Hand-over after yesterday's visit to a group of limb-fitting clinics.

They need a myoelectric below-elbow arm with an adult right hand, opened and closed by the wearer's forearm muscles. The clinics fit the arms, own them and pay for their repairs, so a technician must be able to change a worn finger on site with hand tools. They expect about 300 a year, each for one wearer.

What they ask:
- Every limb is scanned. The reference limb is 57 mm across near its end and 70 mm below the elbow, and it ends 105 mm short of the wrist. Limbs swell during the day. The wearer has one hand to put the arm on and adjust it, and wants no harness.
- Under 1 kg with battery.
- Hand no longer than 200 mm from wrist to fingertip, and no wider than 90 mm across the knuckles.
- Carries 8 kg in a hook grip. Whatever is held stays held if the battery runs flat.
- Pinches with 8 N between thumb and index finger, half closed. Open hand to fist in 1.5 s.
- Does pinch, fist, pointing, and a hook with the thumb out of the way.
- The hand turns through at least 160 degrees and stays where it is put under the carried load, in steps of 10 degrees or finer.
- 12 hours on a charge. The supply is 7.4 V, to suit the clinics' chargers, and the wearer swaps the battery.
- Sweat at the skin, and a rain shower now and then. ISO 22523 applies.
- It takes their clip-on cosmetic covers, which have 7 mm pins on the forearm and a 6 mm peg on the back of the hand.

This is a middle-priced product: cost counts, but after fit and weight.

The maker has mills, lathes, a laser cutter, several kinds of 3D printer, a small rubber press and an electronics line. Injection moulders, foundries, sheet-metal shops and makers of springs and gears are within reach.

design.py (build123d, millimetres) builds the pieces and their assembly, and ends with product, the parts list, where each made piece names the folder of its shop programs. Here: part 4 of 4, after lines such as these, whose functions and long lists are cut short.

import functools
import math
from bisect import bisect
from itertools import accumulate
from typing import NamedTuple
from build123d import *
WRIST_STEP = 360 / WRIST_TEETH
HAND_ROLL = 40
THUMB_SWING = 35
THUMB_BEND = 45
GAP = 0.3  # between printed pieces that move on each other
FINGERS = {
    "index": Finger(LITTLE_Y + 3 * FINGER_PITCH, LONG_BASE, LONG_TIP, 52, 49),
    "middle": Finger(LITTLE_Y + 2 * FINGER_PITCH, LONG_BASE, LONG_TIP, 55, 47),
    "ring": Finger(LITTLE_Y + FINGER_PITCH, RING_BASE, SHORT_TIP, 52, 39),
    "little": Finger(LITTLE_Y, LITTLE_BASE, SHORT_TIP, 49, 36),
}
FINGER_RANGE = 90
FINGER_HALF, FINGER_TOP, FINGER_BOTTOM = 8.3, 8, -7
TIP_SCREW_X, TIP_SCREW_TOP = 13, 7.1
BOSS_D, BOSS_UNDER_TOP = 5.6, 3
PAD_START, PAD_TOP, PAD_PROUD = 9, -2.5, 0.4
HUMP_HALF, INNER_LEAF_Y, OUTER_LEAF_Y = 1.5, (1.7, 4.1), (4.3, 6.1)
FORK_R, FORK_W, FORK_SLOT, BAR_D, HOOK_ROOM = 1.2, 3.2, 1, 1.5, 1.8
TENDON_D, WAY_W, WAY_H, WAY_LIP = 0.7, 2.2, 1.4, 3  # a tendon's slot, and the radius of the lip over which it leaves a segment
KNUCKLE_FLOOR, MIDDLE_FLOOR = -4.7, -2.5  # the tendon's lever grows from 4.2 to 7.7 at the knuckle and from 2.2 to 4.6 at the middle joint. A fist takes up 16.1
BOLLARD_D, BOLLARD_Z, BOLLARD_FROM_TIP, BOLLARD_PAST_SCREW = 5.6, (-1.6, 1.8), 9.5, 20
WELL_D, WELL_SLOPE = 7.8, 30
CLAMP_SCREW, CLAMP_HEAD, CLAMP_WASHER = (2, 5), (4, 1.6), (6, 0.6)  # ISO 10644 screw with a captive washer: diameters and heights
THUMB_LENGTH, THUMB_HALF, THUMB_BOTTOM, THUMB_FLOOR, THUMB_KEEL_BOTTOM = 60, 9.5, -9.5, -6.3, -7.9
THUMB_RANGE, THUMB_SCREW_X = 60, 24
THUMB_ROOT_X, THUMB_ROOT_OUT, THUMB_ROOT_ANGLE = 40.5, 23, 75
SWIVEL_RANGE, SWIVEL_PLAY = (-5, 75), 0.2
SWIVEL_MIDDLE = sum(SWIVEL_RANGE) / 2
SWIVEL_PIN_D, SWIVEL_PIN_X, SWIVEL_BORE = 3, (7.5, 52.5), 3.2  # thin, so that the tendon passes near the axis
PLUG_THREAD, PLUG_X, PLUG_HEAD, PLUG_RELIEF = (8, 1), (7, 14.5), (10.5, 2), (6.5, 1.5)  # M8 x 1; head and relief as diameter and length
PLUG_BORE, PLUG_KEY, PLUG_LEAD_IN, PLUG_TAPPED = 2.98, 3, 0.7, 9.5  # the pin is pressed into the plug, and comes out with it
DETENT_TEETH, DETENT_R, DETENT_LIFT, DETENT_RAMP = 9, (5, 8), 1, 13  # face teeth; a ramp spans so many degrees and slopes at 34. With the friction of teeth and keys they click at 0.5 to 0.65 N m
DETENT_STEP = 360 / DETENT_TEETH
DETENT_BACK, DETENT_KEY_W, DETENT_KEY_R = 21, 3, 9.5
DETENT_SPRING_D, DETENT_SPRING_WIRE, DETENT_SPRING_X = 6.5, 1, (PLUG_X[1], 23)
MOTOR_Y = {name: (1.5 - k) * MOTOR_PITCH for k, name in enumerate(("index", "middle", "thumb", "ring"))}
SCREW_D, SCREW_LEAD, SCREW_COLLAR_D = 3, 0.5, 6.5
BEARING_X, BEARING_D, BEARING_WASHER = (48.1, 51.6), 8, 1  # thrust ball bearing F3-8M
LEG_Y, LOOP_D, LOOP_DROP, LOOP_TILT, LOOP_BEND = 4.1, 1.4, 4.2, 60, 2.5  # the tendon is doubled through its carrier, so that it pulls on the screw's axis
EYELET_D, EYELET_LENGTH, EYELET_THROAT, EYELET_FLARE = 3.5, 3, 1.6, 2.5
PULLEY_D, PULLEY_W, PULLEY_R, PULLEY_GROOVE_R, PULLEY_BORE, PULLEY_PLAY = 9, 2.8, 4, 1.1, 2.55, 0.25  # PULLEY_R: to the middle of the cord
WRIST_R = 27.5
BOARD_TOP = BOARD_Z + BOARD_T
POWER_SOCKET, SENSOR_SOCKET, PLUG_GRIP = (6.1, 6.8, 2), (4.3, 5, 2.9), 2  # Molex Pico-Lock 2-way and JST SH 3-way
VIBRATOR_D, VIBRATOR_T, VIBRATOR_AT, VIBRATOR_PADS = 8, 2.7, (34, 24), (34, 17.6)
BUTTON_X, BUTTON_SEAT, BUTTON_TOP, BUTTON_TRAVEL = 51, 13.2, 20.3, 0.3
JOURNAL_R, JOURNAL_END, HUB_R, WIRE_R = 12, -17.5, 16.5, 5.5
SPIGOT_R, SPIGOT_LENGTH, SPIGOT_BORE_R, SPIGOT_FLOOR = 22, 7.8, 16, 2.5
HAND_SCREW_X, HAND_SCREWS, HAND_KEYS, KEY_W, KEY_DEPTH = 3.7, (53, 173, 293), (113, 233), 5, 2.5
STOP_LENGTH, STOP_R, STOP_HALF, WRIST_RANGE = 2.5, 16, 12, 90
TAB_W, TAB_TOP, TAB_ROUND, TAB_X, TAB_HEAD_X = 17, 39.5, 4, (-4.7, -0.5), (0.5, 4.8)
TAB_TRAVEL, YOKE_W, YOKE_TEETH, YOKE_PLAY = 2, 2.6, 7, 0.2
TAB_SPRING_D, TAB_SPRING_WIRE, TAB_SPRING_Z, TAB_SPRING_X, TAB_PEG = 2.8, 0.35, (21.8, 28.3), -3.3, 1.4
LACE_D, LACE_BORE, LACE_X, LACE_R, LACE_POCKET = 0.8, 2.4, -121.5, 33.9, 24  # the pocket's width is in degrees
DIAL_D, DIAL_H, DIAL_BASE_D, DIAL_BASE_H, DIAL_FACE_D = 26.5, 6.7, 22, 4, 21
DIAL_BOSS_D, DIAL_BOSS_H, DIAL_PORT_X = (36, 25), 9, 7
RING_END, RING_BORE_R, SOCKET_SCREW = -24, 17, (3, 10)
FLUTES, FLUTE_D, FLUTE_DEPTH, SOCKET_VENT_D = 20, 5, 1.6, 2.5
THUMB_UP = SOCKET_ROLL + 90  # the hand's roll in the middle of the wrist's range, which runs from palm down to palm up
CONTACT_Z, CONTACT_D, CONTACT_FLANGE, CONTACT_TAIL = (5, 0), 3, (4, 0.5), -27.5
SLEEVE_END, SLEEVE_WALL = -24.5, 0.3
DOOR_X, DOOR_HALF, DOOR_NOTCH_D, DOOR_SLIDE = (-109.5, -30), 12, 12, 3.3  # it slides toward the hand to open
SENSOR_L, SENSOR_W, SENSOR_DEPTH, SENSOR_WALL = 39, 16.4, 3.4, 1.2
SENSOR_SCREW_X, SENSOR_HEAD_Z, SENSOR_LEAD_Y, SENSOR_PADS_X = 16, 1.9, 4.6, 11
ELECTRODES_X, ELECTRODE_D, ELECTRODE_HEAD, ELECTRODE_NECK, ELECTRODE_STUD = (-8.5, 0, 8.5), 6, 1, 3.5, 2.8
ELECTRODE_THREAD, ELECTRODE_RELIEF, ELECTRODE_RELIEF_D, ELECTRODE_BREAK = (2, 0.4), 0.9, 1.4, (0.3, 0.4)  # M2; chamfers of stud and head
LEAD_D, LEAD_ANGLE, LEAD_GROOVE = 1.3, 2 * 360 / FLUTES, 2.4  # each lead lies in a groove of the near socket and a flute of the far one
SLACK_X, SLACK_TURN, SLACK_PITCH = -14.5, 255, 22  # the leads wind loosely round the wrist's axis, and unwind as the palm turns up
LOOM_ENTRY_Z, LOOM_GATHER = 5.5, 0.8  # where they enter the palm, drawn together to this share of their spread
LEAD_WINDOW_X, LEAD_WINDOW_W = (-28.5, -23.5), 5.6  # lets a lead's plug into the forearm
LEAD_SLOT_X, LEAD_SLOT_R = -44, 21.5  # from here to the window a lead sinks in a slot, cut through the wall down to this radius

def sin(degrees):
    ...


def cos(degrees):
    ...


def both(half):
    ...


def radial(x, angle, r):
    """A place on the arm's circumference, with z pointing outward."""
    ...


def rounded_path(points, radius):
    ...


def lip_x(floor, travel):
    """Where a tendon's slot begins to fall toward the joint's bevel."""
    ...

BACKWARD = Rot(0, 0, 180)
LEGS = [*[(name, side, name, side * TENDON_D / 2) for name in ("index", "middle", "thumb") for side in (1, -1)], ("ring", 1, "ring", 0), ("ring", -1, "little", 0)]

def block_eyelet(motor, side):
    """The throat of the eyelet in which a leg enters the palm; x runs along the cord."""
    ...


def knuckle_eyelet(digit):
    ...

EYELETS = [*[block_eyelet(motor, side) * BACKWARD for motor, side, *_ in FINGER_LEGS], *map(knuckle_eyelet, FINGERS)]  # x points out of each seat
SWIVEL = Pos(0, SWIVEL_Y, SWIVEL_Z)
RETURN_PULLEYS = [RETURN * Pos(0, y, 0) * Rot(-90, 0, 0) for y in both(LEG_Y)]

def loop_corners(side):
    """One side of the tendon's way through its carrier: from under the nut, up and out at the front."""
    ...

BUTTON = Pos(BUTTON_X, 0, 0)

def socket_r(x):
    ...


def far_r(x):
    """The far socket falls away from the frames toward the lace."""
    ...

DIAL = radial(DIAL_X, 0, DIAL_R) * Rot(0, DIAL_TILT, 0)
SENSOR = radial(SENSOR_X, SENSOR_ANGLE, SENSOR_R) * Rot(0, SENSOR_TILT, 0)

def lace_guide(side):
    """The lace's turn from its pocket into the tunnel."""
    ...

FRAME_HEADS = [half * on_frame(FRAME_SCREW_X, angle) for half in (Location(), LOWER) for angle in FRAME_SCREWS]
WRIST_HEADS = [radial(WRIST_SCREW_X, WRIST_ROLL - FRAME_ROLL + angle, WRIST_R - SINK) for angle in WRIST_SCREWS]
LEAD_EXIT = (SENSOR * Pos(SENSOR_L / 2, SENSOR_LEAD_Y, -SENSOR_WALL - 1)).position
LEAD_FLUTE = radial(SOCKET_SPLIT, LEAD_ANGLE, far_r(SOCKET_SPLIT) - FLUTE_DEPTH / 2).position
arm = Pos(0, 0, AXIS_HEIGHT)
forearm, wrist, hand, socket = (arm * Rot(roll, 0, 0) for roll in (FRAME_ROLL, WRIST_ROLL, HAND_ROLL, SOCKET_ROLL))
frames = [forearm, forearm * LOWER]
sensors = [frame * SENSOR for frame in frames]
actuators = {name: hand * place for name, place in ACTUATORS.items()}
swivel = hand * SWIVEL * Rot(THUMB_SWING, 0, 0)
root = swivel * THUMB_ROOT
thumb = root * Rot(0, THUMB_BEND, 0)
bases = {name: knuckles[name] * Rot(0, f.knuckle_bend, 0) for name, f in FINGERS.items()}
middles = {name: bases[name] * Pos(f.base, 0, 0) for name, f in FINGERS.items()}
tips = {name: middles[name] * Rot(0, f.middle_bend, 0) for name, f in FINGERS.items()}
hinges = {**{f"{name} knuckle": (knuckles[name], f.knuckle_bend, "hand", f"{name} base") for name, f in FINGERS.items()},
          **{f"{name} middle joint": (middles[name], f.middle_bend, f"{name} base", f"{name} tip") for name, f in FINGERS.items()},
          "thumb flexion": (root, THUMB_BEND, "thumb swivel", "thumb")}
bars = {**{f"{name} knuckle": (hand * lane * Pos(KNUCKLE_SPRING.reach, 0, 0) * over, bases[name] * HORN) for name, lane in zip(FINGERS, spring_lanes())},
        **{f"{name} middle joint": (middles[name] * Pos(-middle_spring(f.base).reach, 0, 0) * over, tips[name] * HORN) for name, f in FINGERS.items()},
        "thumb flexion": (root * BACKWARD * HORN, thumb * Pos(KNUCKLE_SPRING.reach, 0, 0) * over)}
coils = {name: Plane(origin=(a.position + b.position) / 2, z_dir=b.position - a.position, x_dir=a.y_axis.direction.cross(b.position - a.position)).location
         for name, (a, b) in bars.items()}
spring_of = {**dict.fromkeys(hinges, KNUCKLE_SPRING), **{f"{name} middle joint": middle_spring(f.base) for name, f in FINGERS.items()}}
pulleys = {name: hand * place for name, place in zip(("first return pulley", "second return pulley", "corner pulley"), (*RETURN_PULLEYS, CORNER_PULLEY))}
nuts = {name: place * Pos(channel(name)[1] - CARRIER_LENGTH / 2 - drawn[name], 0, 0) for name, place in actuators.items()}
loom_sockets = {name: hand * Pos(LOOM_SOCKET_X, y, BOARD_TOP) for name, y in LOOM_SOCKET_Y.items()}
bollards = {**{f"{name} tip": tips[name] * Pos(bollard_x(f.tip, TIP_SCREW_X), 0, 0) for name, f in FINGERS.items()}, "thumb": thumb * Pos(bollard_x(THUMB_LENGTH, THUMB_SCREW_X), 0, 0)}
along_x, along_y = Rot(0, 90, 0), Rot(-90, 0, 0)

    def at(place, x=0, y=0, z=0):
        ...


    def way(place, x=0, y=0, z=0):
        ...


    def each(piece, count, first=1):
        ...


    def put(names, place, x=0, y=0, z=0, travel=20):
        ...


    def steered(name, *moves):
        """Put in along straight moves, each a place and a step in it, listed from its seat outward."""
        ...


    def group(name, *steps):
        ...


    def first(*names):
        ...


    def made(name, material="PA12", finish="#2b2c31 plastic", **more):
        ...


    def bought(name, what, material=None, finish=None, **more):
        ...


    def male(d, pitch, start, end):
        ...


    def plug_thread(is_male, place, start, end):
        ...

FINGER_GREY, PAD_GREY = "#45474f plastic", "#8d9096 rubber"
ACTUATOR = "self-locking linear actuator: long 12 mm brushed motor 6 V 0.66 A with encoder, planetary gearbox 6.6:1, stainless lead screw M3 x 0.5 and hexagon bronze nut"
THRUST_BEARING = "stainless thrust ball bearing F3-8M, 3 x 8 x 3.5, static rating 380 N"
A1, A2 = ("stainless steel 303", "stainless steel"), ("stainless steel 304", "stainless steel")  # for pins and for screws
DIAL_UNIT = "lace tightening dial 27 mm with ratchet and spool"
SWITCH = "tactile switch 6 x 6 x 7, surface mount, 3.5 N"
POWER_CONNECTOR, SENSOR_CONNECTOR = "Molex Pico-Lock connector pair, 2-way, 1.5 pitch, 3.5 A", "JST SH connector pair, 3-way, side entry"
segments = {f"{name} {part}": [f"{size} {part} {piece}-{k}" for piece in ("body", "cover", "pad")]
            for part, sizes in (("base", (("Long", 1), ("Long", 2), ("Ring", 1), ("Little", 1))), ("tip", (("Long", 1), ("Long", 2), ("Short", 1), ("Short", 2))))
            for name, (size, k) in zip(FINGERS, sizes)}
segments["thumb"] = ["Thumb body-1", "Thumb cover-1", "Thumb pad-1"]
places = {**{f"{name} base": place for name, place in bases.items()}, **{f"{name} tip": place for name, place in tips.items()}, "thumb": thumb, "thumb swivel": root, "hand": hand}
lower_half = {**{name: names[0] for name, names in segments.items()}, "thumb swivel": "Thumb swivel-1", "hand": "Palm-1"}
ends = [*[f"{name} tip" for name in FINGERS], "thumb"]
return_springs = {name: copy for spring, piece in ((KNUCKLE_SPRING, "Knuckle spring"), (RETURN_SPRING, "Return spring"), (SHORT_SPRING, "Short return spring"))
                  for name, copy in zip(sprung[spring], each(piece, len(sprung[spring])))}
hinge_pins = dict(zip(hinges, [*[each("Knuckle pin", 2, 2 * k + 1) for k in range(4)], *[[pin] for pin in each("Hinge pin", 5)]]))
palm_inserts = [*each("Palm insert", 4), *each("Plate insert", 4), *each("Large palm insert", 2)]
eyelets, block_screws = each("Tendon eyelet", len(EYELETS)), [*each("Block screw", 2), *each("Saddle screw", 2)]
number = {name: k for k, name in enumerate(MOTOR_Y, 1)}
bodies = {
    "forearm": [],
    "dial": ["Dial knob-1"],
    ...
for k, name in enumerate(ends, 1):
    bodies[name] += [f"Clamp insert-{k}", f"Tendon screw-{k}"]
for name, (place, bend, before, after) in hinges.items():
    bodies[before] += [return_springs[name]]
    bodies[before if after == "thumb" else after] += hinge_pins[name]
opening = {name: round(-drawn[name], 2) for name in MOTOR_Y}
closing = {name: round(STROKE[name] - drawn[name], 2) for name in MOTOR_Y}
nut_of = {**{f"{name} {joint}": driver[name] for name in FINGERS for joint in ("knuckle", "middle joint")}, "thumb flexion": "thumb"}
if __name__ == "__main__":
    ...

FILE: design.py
    ranges = {name: [-bend, (THUMB_RANGE if after == "thumb" else FINGER_RANGE) - bend] for name, (place, bend, before, after) in hinges.items()}

    def degrees_per_mm(name):
        return math.floor(1000 * min(ranges[name][0] / opening[nut_of[name]], ranges[name][1] / closing[nut_of[name]])) / 1000

    def along(name, place, path, count):
        """Points and headings of a cable that follows a path."""
        return [[name, at(place, *(path @ (k / count))), way(place, *(path % (k / count)))] for k in range(count + 1)]

    def over_lip(name, place, floor, travel, bend, y, heading):
        """Where a tendon leaves a lip toward its joint, and where it lies in the slot behind it; heading 1: into the piece."""
        x, r, z = lip_x(floor, travel), WAY_LIP + TENDON_D / 2, floor - WAY_LIP
        return [[name, at(place, x - r * sin(a), y, z + r * cos(a)), way(place, heading * cos(a), 0, heading * sin(a))] for a in (bend / 2, 0)][::heading]

    def round_about(name, place, r, angles, rise=0):
        """Points and headings of a cord that runs round z through these angles, and rises so far in a turn."""
        sense = math.copysign(1, angles[-1] - angles[0])
        return [[name, at(place, r * cos(a), r * sin(a), rise * abs(a - angles[0]) / 360), way(place, -sense * sin(a), sense * cos(a), rise / (2 * math.pi * r))] for a in angles]

    def to_clamp(name, screw_x, floor, y):
        """Up the ramp, round the bollard and under the washer; a second leg lies between the turns of the first."""
        foot, upper = screw_x + BOSS_D / 2 + GAP, y > 0
        pitch, last = (BOLLARD_Z[1] - BOLLARD_Z[0]) / 2.5, 90 - (720 if upper else 900)
        z = BOLLARD_Z[0] + TENDON_D / 2 + upper * pitch / 2
        crest = foot + (BOLLARD_Z[0] - floor) / math.tan(math.radians(WELL_SLOPE))
        return [[name, at(places[name], foot - 0.5, y, floor + WAY_H / 2), way(places[name], 1, 0, 0.05)],
                [name, at(places[name], crest + 0.5, y + TENDON_D, z + 0.1), way(places[name], 1, 0.25, 0.15)],
                *round_about(name, bollards[name] * Pos(0, 0, z), (BOLLARD_D + TENDON_D) / 2, range(90, last - 1, -60), pitch),
                *round_about(name, bollards[name] * Pos(0, 0, BOLLARD_Z[1] + TENDON_D / 2), BOLLARD_D / 2 - TENDON_D + 0.1, (last - 90, last - 150))]

    def finger_run(motor, side, name, y):
        """Through two eyelets in the palm, and over the three lips of a finger to its bollard."""
        f, base, tip = FINGERS[name], f"{name} base", f"{name} tip"
        entry, exit = hand * block_eyelet(motor, side), hand * knuckle_eyelet(name) * Pos(0, y, 0)
        run = Plane(origin=entry.position, z_dir=exit.position - entry.position).location
        near, far = lip_x(KNUCKLE_FLOOR, FINGER_RANGE), f.base - lip_x(MIDDLE_FLOOR, FINGER_RANGE)
        slope = (MIDDLE_FLOOR - KNUCKLE_FLOOR) / (far - near)
        climb = [[base, at(bases[name], x, y, KNUCKLE_FLOOR + slope * (x - near) + TENDON_D / 2), way(bases[name], 1, 0, slope)] for x in (near + 2, far - 2)]
        return [["hand", at(entry, -EYELET_LENGTH / 2), way(entry, 1)],
                *[["hand", at(run, z=z), way(run, z=1)] for z in (EYELET_LENGTH / 2, (exit.position - entry.position).length - EYELET_LENGTH / 2)],
                ["hand", at(exit, EYELET_LENGTH / 2), way(exit, 1)],
                *over_lip(base, bases[name], KNUCKLE_FLOOR, FINGER_RANGE, f.knuckle_bend, y, 1), *climb, *over_lip(base, middles[name] * BACKWARD, MIDDLE_FLOOR, FINGER_RANGE, f.middle_bend, -y, -1),
                *over_lip(tip, tips[name], MIDDLE_FLOOR, FINGER_RANGE, f.middle_bend, y, 1), *to_clamp(tip, TIP_SCREW_X, MIDDLE_FLOOR, y)]

    def thumb_run(side, y):
        """Round a return pulley, back under the block, round the corner pulley and the swivel's pin, and over the two lips."""
        return [*round_about("hand", hand * RETURN_PULLEYS[side > 0], PULLEY_R, range(-90, 91, 45)),
                *round_about("hand", pulleys["corner pulley"] * Pos(0, 0, y), PULLEY_R + 0.1, (180, 135, 90)),
                *round_about("hand", hand * SWIVEL * Pos(THUMB_ROOT_X + y, 0, 0) * along_x, (SWIVEL_PIN_D + TENDON_D) / 2, (168, 138)),
                ["thumb swivel", at(root, -13, -y, THUMB_FLOOR + WAY_H / 2), way(root, 1)], *over_lip("thumb swivel", root * BACKWARD, THUMB_FLOOR, THUMB_RANGE, THUMB_BEND, y, -1),
                *over_lip("thumb", thumb, THUMB_FLOOR, THUMB_RANGE, THUMB_BEND, -y, 1), *to_clamp("thumb", THUMB_SCREW_X, THUMB_FLOOR, -y)]

    def tendon_leg(motor, side, digit, offset):
        """From under the nut, out of the carrier and on to its digit."""
        corners = loop_corners(side)
        loop = along(f"{motor} nut", nuts[motor], rounded_path([(corners[0][0], 0, -LOOP_DROP), *corners], LOOP_BEND), 8)[:-1]
        return [*loop, *(thumb_run(side, offset) if digit == "thumb" else finger_run(motor, side, digit, offset))]

    def to_board(name, entry, pin=0):
        """From a place in the wrist's bore, through a slack turn round its axis, to a plug on the board."""
        size, (x, y, z) = POWER_SOCKET if name == "battery" else SENSOR_SOCKET, (hand.inverse() * entry).position
        slack = [hand * Pos(SLACK_X + SLACK_PITCH * angle / 360, 0, 0) * Rot(-angle, 0, 0) for angle in (SLACK_TURN * k / 4 for k in (1, 2, 3))]
        mouth = hand * Pos(SPIGOT_LENGTH, 0, LOOM_ENTRY_Z)
        return [["forearm", at(entry), way(hand, 1)], *[["hand", at(place, 0, y, z), way(place, SLACK_PITCH / math.tau, z, -y)] for place in slack],
                ["hand", at(mouth * Rot(-SLACK_TURN, 0, 0), 0, LOOM_GATHER * y, LOOM_GATHER * z), way(hand, 1, 0, 0.5)],
                ["hand", at(loom_sockets[name], -PLUG_GRIP, pin, size[2] / 2 + 0.3), way(hand, 1)]]

    def sensor_lead(name, frame):
        """Along its groove and its flute, down through its window, and into the wrist."""
        flute, window_x, bore_r = frame * Rot(LEAD_ANGLE, 0, 0), sum(LEAD_WINDOW_X) / 2, WIRE_R - 2.2
        dive = rounded_path([(LEAD_SLOT_X, 0, far_r(LEAD_SLOT_X) - FLUTE_DEPTH / 2), (window_x, 0, LEAD_SLOT_R + 1), (window_x, 0, bore_r), (JOURNAL_END, 0, bore_r)], 3.3 * LEAD_D)
        return [["forearm", at(frame * SENSOR, SENSOR_PADS_X, SENSOR_LEAD_Y, -SENSOR_DEPTH + 0.7)], *[["forearm", at(frame, *point)] for point in (LEAD_EXIT, (LEAD_EXIT + LEAD_FLUTE) / 2, LEAD_FLUTE)],
                *[["forearm", at(flute, x, 0, far_r(x) - FLUTE_DEPTH / 2)] for x in (-100, -80, -60)],
                *along("forearm", flute, dive, 14)[:-1], *to_board(name, flute * Pos(JOURNAL_END, 0, bore_r))]

    def lace_run(side):
        return [*[["forearm", at(forearm * DIAL, DIAL_PORT_X + x, -3 * side, z - DIAL_BASE_H)] for x, z in ((-1, 0), (1, -1.7))],
                *[["forearm", at(forearm * radial(x, angle * side, socket_r(x) + 0.7))] for x, angle in ((-143, 6), (-136, 8))],
                *[["forearm", at(forearm, *(lace_guide(side) @ (k / 8)))] for k in range(1, 9)]]

    lace = [*lace_run(1), *[["forearm", at(forearm * radial(LACE_X, angle, LACE_R)), way(forearm * Rot(angle, 0, 0), 0, -1)] for angle in range(30, 360, 30)], *lace_run(-1)[::-1]]

    def segment_steps(name):
        """A lower half gets its inserts and its pad."""
        k, (lower, cover, pad) = list(segments).index(name) + 1, segments[name]
        inserts = [f"Cover insert-{k}", *([f"Clamp insert-{ends.index(name) + 1}"] if name in ends else [])]
        return group(name, first(lower), put(inserts, places[name], z=1), put(pad, places[name], z=-1))

    def hinge_steps(name):
        """The leaves go together and are pinned; then the spring is hooked on."""
        place, bend, before, after = hinges[name]
        middle, pins = place * Rot(0, bend / 2, 0), hinge_pins[name]
        pinning = ([steered(pin, (place, (0, y, 0)), (middle, (0, 0, 20))) for pin, y in zip(pins, (OUTER_LEAF_Y[1] + 0.05, -OUTER_LEAF_Y[1] - 0.05))]
                   if before == "hand" else [put(pins, place, y=1)])
        return [put(f"@{after.replace('base', 'finger')}", places[after], x=1, travel=30), *pinning, put(return_springs[name], middle, z=1)]

    def cover_steps(name):
        return [put(segments[name][1], places[name], z=1), put(f"Cover screw-{list(segments).index(name) + 1}", places[name], z=1)]

    def actuator_steps(name):
        k = number[name]
        return group(f"{name} actuator", first(f"Gear motor-{k}", f"Lead screw-{k}"), put([f"Bearing shaft washer-{k}", f"Bearing housing washer-{k}"], hand, x=1, travel=35),
                     put(f"Tendon carrier-{k}", hand, x=1, travel=25), put(f"Lead nut-{k}", hand, x=1, travel=25))

    def sensor_steps(k):
        sensor = sensors[k - 1]
        return group(f"sensor {k}", first(f"Sensor housing-{k}"), put(f"Sensor board-{k}", sensor, z=1), put(each("Electrode", 3, 3 * k - 2), sensor, z=-1),
                     put(each("Electrode nut", 3, 3 * k - 2), sensor, z=1), put(f"Sensor cover-{k}", sensor, z=1), put(each("Sensor insert", 2, 2 * k - 1), sensor, z=1),
                     {"put": each("Sensor strap", 2, 2 * k - 1), "in_place": "tied"})

    def one_by_one(names, heads):
        return [put(name, head, z=1) for name, head in zip(names, heads)]

    socket_screws = one_by_one(each("Socket screw", 16), [forearm * head for head in (*WRIST_HEADS, *FRAME_HEADS)])
    fork = hand * Rot(SWIVEL_MIDDLE, 0, 0)
    hand_heads = [hand * radial(HAND_SCREW_X, angle, WRIST_R) for angle in HAND_SCREWS]
    order = [
        *map(segment_steps, segments),
        *[group(f"{name} finger", first(f"@{name} base"), *hinge_steps(f"{name} middle joint")) for name in FINGERS],
        *map(actuator_steps, MOTOR_Y),
        group("return pulleys", first("Return axle-1"), put("Tendon pulley-1", hand, y=-1), put("Tendon pulley-2", hand, y=1)),
        group("block", first("Block housing-1"), *[put(f"@{name} actuator", hand, z=1) for name in MOTOR_Y], put("Block lid-1", hand, z=1), put("@return pulleys", hand, x=1)),
        group("board", first("Main board-1"), put(["Switch body-1", "Switch stem-1"], hand, z=1),
              put(["Vibration motor-1", *each("Flat cable socket", 4), "Power socket-1", *each("Sensor socket", 2)], hand, z=1)),
        group("cap", first("Button cap-1"), put("Button screw-1", hand, z=-1)),
        group("bezel", first("Button bezel-1"), put("Light ring-1", hand, z=1)),
        group("whole thumb", first("Thumb swivel-1"), put("Cover insert-10", root, z=1), *hinge_steps("thumb flexion"), put("Thumb clamp-1", root, z=1), put("Cover screw-10", root, z=1)),
        group("pivot", first("Swivel plug-1"), put("Swivel pin-1", hand, x=1)),
        group("whole hand", first("Palm-1"), put([*palm_inserts, *each("Motor pad", 4)], hand, z=1), put("Palm pad-1", hand, z=-1),
              *[put(name, hand * place, x=1) for name, place in zip(eyelets, EYELETS)],
              steered("Tendon pulley-3", (pulleys["corner pulley"], (-PULLEY_D, 0, 0)), (hand, (0, 0, 20))), put("Corner axle-1", pulleys["corner pulley"], z=1),
              # The ring lies back, unloaded, while the thumb goes in; the spring follows from behind, and the plug loads it
              steered("Detent ring-1", (fork, (3, 0, 0)), (fork, (0, 0, -30))), {**put("@whole thumb", fork, z=-1, travel=30), "aside": {"Detent ring-1": [-DETENT_LIFT - GAP, 0, 0]}},
              put("Detent spring-1", hand, x=-1, travel=30), put("@pivot", hand, x=-1, travel=60),
              put("@block", hand, z=1, travel=45), put(block_screws, hand, z=1, travel=30), put("Tendon screw-5", thumb, z=1), *cover_steps("thumb"),
              *[step for name in FINGERS for step in hinge_steps(f"{name} knuckle")],
              *[step for k, name in enumerate(FINGERS, 1) for step in (put(f"Tendon screw-{k}", tips[name], z=1), *cover_steps(f"{name} tip"), *cover_steps(f"{name} base"))],
              put("@board", hand, z=1, travel=30), put(each("Flat cable", 4), hand, x=1, travel=70),
              put("Knuckle plate-1", hand, z=1), put([*each("Plate screw", 4), *each("Large plate screw", 2)], hand, z=1)),
        group("rotor", first("Wrist rotor-1"), *one_by_one(each("Rotor insert", 3), hand_heads)),
        group("wrist", first("Wrist body-1"), put("Lock spring-1", wrist, x=1), put("Wrist lock-1", wrist, x=1), put("@rotor", wrist, x=1, travel=30),
              put("Wrist retainer-1", wrist, x=-1), put(each("Retainer screw", 4), wrist, x=-1)),
        sensor_steps(1), sensor_steps(2),
        group("upper", first("Upper frame-1"), put("@sensor 1", sensors[0], z=-1, travel=15), put(each("Sensor screw", 2), sensors[0], z=1), put(["Dial base-1", "Dial knob-1"], forearm * DIAL, z=1)),
        group("lower", first("Lower frame-1"), put("@sensor 2", sensors[1], z=-1, travel=15), put(each("Sensor screw", 2, 3), sensors[1], z=1)),
        first("Far socket-1"), *[{"put": [name], "path": [[-4, 0, 0], [round(45 * v, 2) for v in way(forearm, z=-1)]]} for name in each("Contact pin", 2)],
        put(each("Lead sleeve", 2), forearm, x=1, travel=25),
        # The sensors' leads go through their windows, and all leads through wrist and collar; they are plugged in before the board is covered
        put("Near socket-1", forearm, x=-1), put("@upper", forearm, z=1, travel=50), put("@lower", forearm, z=-1, travel=50), *socket_screws[8:],
        put("@wrist", forearm, x=1), *socket_screws[:8], put("@whole hand", hand, x=1), *one_by_one(each("Hand screw", 3), hand_heads),
        *[steered(name, (hand, (-6, 0, 0)), (hand, (0, 0, 30))) for name in ("Power plug-1", *each("Sensor plug", 2))],
        put("Board cover-1", hand, z=1, travel=30), put([*each("Board screw", 2), *each("Foot screw", 2)], hand, z=1, travel=30),
        put("@cap", hand, z=1), put("@bezel", hand, z=1), put(each("Bezel screw", 2), hand, z=1),
        put("Battery pack-1", forearm, z=-1, travel=60), steered("Battery door-1", (forearm, (DOOR_SLIDE, 0, 0)), (forearm, (0, 0, -30))),
    ]

    loops = {name: ((b.position - a.position).length + BAR_D + spring_of[name].wire) / 2 for name, (a, b) in bars.items()}  # from a spring's middle to its ends

    def grip(**closed):
        """Nut positions, from 0 (open) to 1 (closed)."""
        return {f"{name} nut": round(opening[name] + share * (closing[name] - opening[name]), 2) for name, share in closed.items()}

    product = {
        "name": "Myoelectric prosthetic arm",
        "yearly": 300,
        "pieces": {
            **made("Far socket", finish="#1c1c20 plastic"),
            **made("Near socket", finish="#34353a plastic"),
            **made("Upper frame"), **made("Lower frame"), **made("Battery door"), **made("Sensor cover"),
            **made("Wrist body"), **made("Wrist lock", finish="#777b86 plastic"), **made("Wrist rotor"), **made("Wrist retainer"),
            **made("Palm", finish="#222226 plastic", threads=plug_thread(False, SWIVEL, PLUG_X[0], PLUG_X[0] + PLUG_TAPPED)), **made("Knuckle plate", finish="#222226 plastic"),
            **made("Block housing", finish="#3a3c42 plastic"), **made("Block lid", finish="#3a3c42 plastic"),
            **made("Board cover", finish="#b4b2b0 plastic"), **made("Button bezel", finish="#4d5058 plastic"), **made("Button cap", finish="#6b6c6e plastic"),
            **made("Light ring", "resin", "#3fd884 plastic"),
            **{name: piece for size in ("Long base", "Ring base", "Little base", "Long tip", "Short tip", "Thumb")
               for name, piece in {**made(f"{size} body", finish=FINGER_GREY), **made(f"{size} cover", finish=FINGER_GREY),
                                   **made(f"{size} pad", "rubber", PAD_GREY)}.items()},
            **made("Thumb swivel", finish=FINGER_GREY), **made("Thumb clamp", finish=FINGER_GREY), **made("Detent ring"), **made("Tendon carrier"),
            **made("Palm pad", "rubber", PAD_GREY), **made("Sensor housing", "silicone", "black rubber"), **made("Motor pad", "foam", "black rubber"),
            **{name: piece for spring in ("Knuckle spring", "Return spring", "Short return spring", "Lock spring", "Detent spring") for name, piece in made(spring, "spring steel", "zinc steel").items()},
            **made("Electrode", "stainless steel 316", "stainless steel", threads=male(*ELECTRODE_THREAD, ELECTRODE_RELIEF, ELECTRODE_STUD)),
            **made("Swivel plug", "stainless steel 303", "stainless steel", threads=plug_thread(True, Location(), PLUG_X[0] + PLUG_RELIEF[1], PLUG_X[1])),
            **made("Tendon pulley", "phosphor bronze", "bronze"),
            **made("Main board", "FR4", "white"), **made("Sensor board", "FR4", "green"),
            **bought("Gear motor", ACTUATOR, "steel", "blackened steel", grams=22), **bought("Lead screw", ACTUATOR, "stainless steel", "stainless steel", grams=1.6),
            **bought("Lead nut", ACTUATOR, "phosphor bronze", "bronze", grams=0.5),
            **bought("Bearing shaft washer", THRUST_BEARING, "stainless steel", "stainless steel", grams=0.55), **bought("Bearing housing washer", THRUST_BEARING, "stainless steel", "stainless steel", grams=0.33),
            **bought("Flat cable", "flat flexible cable, 6-way, 1 mm pitch, 1 A", "PET", "white plastic", grams=0.3, flexible=True),
            **bought("Flat cable socket", "FFC socket, 6-way, 1 mm pitch, flip latch, 1 A", "PA6", "#a88468 plastic", grams=0.15),
            **bought("Power socket", POWER_CONNECTOR, "PA6", "#e6e0cf plastic", grams=0.2), **bought("Power plug", POWER_CONNECTOR, "PA6", "white plastic", grams=0.1),
            **bought("Sensor socket", SENSOR_CONNECTOR, "PA6", "#e6e0cf plastic", grams=0.1), **bought("Sensor plug", SENSOR_CONNECTOR, "PA6", "white plastic", grams=0.05),
            **bought("Switch body", SWITCH, "PA6", "black plastic", grams=0.25), **bought("Switch stem", SWITCH, "POM", "grey plastic", grams=0.06),
            **bought("Vibration motor", "coin vibration motor 8 x 2.7, 3 V, 70 mA, self-adhesive", "steel", "steel", grams=0.8),
            **bought("Battery pack", "lithium-ion battery pack, two 18650 cells, 7.4 V 2.6 Ah, with protection board, thermistor, key rib and pull tab", "ABS", "black plastic", grams=100),
            **bought("Contact pin", "spring-loaded contact pin 3 mm with solder cup, 2 mm travel, 5 A, gold-plated", "brass", "gold", grams=0.2),
            **bought("Lead sleeve", "heat-shrink sleeve 2.4 mm, adhesive-lined", "LDPE", "black plastic", grams=0.01),
            **bought("Dial base", DIAL_UNIT, "PA6", "black plastic", grams=4), **bought("Dial knob", DIAL_UNIT, "PA6", "#8a8d94 plastic", grams=5),
            **bought("Sensor strap", "silicone retaining band 2 x 0.6", "silicone", "black rubber", grams=0.1),
            **bought("Socket screw", "countersunk thread-forming screw 3 x 10, hexagon socket", "stainless steel 304", "stainless steel", grams=0.55,
                     threads=male(SOCKET_SCREW[0], -1.1, -1.5, -SOCKET_SCREW[1])),
            **bought("Sensor screw", "ISO10642 M2x6", *A2), **bought("Cover screw", "ISO10642 M2x6", *A2), **bought("Plate screw", "ISO10642 M2x10", *A2),
            **bought("Block screw", "ISO10642 M2x16", *A2), **bought("Large plate screw", "ISO10642 M2.5x5", *A2), **bought("Hand screw", "ISO10642 M2.5x10", *A2),
            **bought("Tendon screw", "pan head screw M2 x 5 with captive washer 6 x 0.6, cross recess (ISO 10644)", "stainless steel 304", "stainless steel", grams=0.35,
                     threads=male(CLAMP_SCREW[0], 0.4, -CLAMP_WASHER[1], -CLAMP_SCREW[1])),
            **bought("Tendon eyelet", "ceramic thread guide eyelet 3.5 x 1.6 x 3, polished alumina", "ceramic", "white", grams=0.08),
            **bought("Saddle screw", "ISO10642 M2x20", *A2), **bought("Electrode nut", "ISO4032 M2", "stainless steel 316", "stainless steel"),
            **bought("Retainer screw", "TAPPING 2.9x13", *A2), **bought("Board screw", "TAPPING 2x12", *A2),
            **bought("Foot screw", "TAPPING 2x6", *A2), **bought("Button screw", "TAPPING 2x5", *A2), **bought("Bezel screw", "TAPPING 1.7x5", *A2),
            **{name: {"bought": "INSERT M2x4"} for name in ("Sensor insert", "Palm insert", "Cover insert", "Clamp insert")},
            **bought("Rotor insert", "INSERT M2.5x4"), **bought("Plate insert", "INSERT M2x3"), **bought("Large palm insert", "INSERT M2.5x3"),
            **bought("Knuckle pin", "ISO2338 2x6", *A1), **bought("Hinge pin", "ISO2338 2x12", *A1), **bought("Swivel pin", "ISO2338 3x45", *A1),
            **bought("Return axle", "ISO2338 2.5x14", *A1), **bought("Corner axle", "ISO2338 2.5x10", *A1),
        },
        "bodies": bodies,
        "joins": [
            *[[pad, lower, "glue"] for lower, cover, pad in segments.values()], ["Palm pad-1", "Palm-1", "glue"],
            *[[name, "Palm-1", "press"] for name in palm_inserts],
            *[[name, "Wrist rotor-1", "press"] for name in each("Rotor insert", 3)],
            *[[f"Cover insert-{k}", lower_half[name], "press"] for k, name in enumerate([*segments, "thumb swivel"], 1)],
            *[[f"Clamp insert-{k}", lower_half[name], "press"] for k, name in enumerate(ends, 1)],
            *[[name, f"Sensor cover-{k // 2 + 1}", "press"] for k, name in enumerate(each("Sensor insert", 4))],
            *[[name, f"Sensor {piece}-{k // 2 + 1}", "tie"] for k, name in enumerate(each("Sensor strap", 4)) for piece in ("cover", "housing")],
            *[[f"Lead nut-{k}", f"Tendon carrier-{k}", "glue"] for k in number.values()],
            *[[name, "Main board-1", "solder"] for name in ("Switch body-1", *each("Flat cable socket", 4), "Power socket-1", *each("Sensor socket", 2))],
            *[[f"Flat cable-{k}", f"{other}-{k}", how] for k in number.values() for other, how in (("Flat cable socket", "clamp"), ("Gear motor", "solder"))],
            ["Vibration motor-1", "Main board-1", "glue"], ["Light ring-1", "Button bezel-1", "glue"],
            ["Battery door-1", "Far socket-1", "snap"], ["Dial base-1", "Upper frame-1", "glue"],
            *[[name, "Palm-1", "glue"] for name in (*eyelets, *each("Motor pad", 4))], ["Swivel pin-1", "Swivel plug-1", "press"],
            *[[name, "Far socket-1", "glue"] for name in each("Contact pin", 2)],
            *[[f"Lead sleeve-{k}", f"Contact pin-{k}", "press"] for k in (1, 2)],
        ],

        "joints": [
            {"name": "dial", "type": "hinge", "on": "forearm", "moves": "dial", "at": at(forearm * DIAL), "axis": way(forearm * DIAL, z=1), "holds_by": ["Dial knob-1", "Dial base-1"]},
            {"name": "wrist lock", "type": "slide", "on": "forearm", "moves": "lock", "at": at(wrist, z=TAB_TOP), "axis": way(wrist, z=-1), "range": [0, TAB_TRAVEL]},
            {"name": "wrist", "type": "hinge", "on": "forearm", "moves": "hand", "at": at(arm), "axis": [1, 0, 0], "after": {"wrist lock": TAB_TRAVEL}, "lifted": True,
             "range": [THUMB_UP - HAND_ROLL + end for end in both(WRIST_RANGE)], "holds_by": ["Wrist lock-1", "Wrist rotor-1"]},
            {"name": "grip button", "type": "slide", "on": "hand", "moves": "button", "at": at(hand * BUTTON, z=BUTTON_TOP), "axis": way(hand, z=-1), "range": [0, BUTTON_TRAVEL],
             "holds_by": ["Switch stem-1", "Switch body-1"]},
            *[{"name": f"{name} nut", "type": "slide", "on": "hand", "moves": f"{name} nut", "at": at(nuts[name]), "axis": [-1, 0, 0], "range": [opening[name], closing[name]]} for name in MOTOR_Y],
            *[{"name": f"{name} screw", "type": "hinge", "on": "hand", "moves": f"{name} screw", "at": at(actuators[name], BEARING_X[0]), "axis": [1, 0, 0]} for name in MOTOR_Y],
            *[{"name": name, "type": "hinge", "on": "hand", "moves": name, "at": at(place), "axis": way(place, z=-1)} for name, place in pulleys.items()],
            {"name": "thumb swing", "type": "hinge", "on": "hand", "moves": "thumb swivel", "at": at(swivel, THUMB_ROOT_X), "axis": [1, 0, 0], "lifted": True,
             "range": [end - THUMB_SWING for end in SWIVEL_RANGE], "holds_by": ["Detent ring-1", "Thumb swivel-1"]},
            {"name": "detent", "type": "slide", "on": "hand", "moves": "detent", "at": at(hand * SWIVEL, DETENT_BACK), "axis": [-1, 0, 0], "range": [0, DETENT_LIFT + GAP]},
            *[{"name": name, "type": "hinge", "on": before, "moves": after, "at": at(place), "axis": way(place, y=1), "range": ranges[name]}
              for name, (place, bend, before, after) in hinges.items()],
        ],
        "stops": [
            *[{"joint": "wrist", "at": THUMB_UP - HAND_ROLL + end, "between": ["Wrist rotor-1", "Wrist body-1"]} for end in both(WRIST_RANGE)],
            *[{"joint": "thumb swing", "at": end - THUMB_SWING, "between": ["Thumb swivel-1", "Palm-1"]} for end in SWIVEL_RANGE],
            *[{"joint": f"{name} nut", "at": end[name], "between": [f"Tendon carrier-{k}", stop]}
              for name, k in number.items() for end, stop in ((opening, "Block housing-1" if name == "thumb" else "Palm-1"), (closing, "Block housing-1"))],
            {"joint": "wrist lock", "at": 0, "between": ["Wrist lock-1", "Wrist rotor-1"]}, {"joint": "wrist lock", "at": TAB_TRAVEL, "between": ["Wrist lock-1", "Wrist body-1"]},
            {"joint": "grip button", "at": 0, "between": ["Button cap-1", "Light ring-1"]}, {"joint": "grip button", "at": BUTTON_TRAVEL, "between": ["Button cap-1", "Board cover-1"]},
        ],
        "couples": [
            *[{"follows": f"{name} screw", "drive": f"{name} nut", "ratio": round(360 / SCREW_LEAD, 2), "between": [f"Lead screw-{k}", f"Lead nut-{k}"], "unit": True} for name, k in number.items()],
            *[{"follows": name, "drive": f"{nut_of[name]} nut", "ratio": degrees_per_mm(name), "cable": True} for name in hinges],
        ],
        "followers": [{"joint": "detent", "between": ["Detent ring-1", "Thumb swivel-1"], "toward": -1}],
        # 4.2 mN m rated and 5.3 at the driver's 0.83 A; 6.6:1 and a lead of 0.5, at 29% from motor to nut
        # Past eyelets, pulleys and lips about 90% of the pull reaches a knuckle, 75% a middle joint and 70% the thumb: half bent, a fingertip and the thumb each press with about 9 N
        # The speed is that against the springs alone, 10,300 rpm at 7.4 V: a fist in 1.25 s. At the rated pull it falls to 8
        "drives": [{"joint": f"{name} nut", "by": [f"Gear motor-{k}", f"Lead screw-{k}"], "rated": 101, "peak": 127, "speed": 13} for name, k in number.items()],
        # The rated 8 kg hang in a hook grip: the handle lies in the crooks of the four fingers, each of which takes a share by its length
        "tools": [{"on": segments[f"{name} tip"][0], "at": at(tips[name], PAD_START, 0, FINGER_BOTTOM), "payload_kg": kg} for name, kg in zip(FINGERS, (2.4, 2.4, 1.8, 1.4))],
        "springs": [
            {"copy": "Lock spring-1", "from": ["forearm", at(wrist, TAB_SPRING_X, 0, TAB_SPRING_Z[0])], "to": ["lock", at(wrist, TAB_SPRING_X, 0, TAB_SPRING_Z[1])]},
            {"copy": "Detent spring-1", "from": ["hand", at(hand * SWIVEL, DETENT_SPRING_X[0])], "to": ["detent", at(hand * SWIVEL, DETENT_SPRING_X[1])]},
            *[{"copy": return_springs[name], "from": [before, at(coils[name], z=-loops[name])], "to": [after, at(coils[name], z=loops[name])]} for name, (place, bend, before, after) in hinges.items()],
        ],
        # Rails: 7.4 V from the pack (8.4 when full), 3.5 A at most, through two contact pins, the red and the black lead, the power plug, a 3.5 A fuse and the main switch transistor to two dual H-bridges;
        #   3.3 V, 150 mA, from the main board's regulator behind that transistor, for controller, encoders, sensors, beeper, vibration motor and lamps.
        # Each motor hangs on one H-bridge, limited to 0.83 A, and its encoder on two inputs, all through its flat cable. The screws need no brake.
        # Beeper, vibration motor and lamps sit on the board. Each muscle sensor has a three-core lead (3.3 V, ground, signal) to an analogue input: one cable here
        # The grip button is also the off switch: held for 3 s, it opens the main switch transistor without the controller, which cuts all four motors and the 3.3 V rail.
        # Each tendon is one cord, doubled through its carrier; its two legs are listed apart.
        "cables": [
            *[{"d": TENDON_D, "finish": "white cord", "through": tendon_leg(*leg)} for leg in LEGS],
            *[{"d": 0.6, "finish": f"{colour} plastic", "through": [["hand", at(hand, x + side, y, BOARD_TOP + z)] for (x, y), z in (((VIBRATOR_AT[0], VIBRATOR_AT[1] - VIBRATOR_D / 2), 0.6), (VIBRATOR_PADS, 0.3))]}
              for colour, side in (("red", -0.65), ("blue", 0.65))],
            {"d": LACE_D, "finish": "black cord", "through": lace},
            *[{"d": LEAD_D, "finish": f"{colour} rubber", "through": [*[["forearm", at(forearm, x, 0, z), [1, 0, 0]] for x in (CONTACT_TAIL, SLEEVE_END)],
                                                                          *to_board("battery", forearm * Pos(JOURNAL_END, 0, 0.7 * z), pin)]}
              for colour, z, pin in zip(("red", "black"), CONTACT_Z, both(0.75))],
            *[{"d": LEAD_D, "finish": "black rubber", "through": sensor_lead(name, frame)} for name, frame in zip(("upper", "lower"), frames)],
        ],
        "order": order,
        "show": [
            {"move": grip(index=0, middle=0, ring=0, thumb=0), "seconds": 0.85},
            {"move": grip(index=1, middle=1, ring=1), "seconds": 1.4},
            {"move": grip(thumb=0.5), "seconds": 0.5},
            {"move": {**grip(index=0, middle=0, ring=0, thumb=0), "grip button": BUTTON_TRAVEL, "wrist lock": TAB_TRAVEL}, "seconds": 1.4},
            {"move": {"wrist": round(13 * WRIST_STEP, 2), "dial": -180, "grip button": 0}, "seconds": 0.8},
            {"move": {"wrist lock": 0, "thumb swing": -DETENT_STEP}, "seconds": 0.4},
            {"move": grip(index=0.55, middle=0.55, ring=0.8, thumb=0.5), "seconds": 1.15},
        ],
        "stands": False,
        "mounted": ["Near socket-1"],  # held by the wearer's limb, not by a wall or bench
        "spec": {"grams": 750, "volts": 7.4, "run_hours": 12},
    }
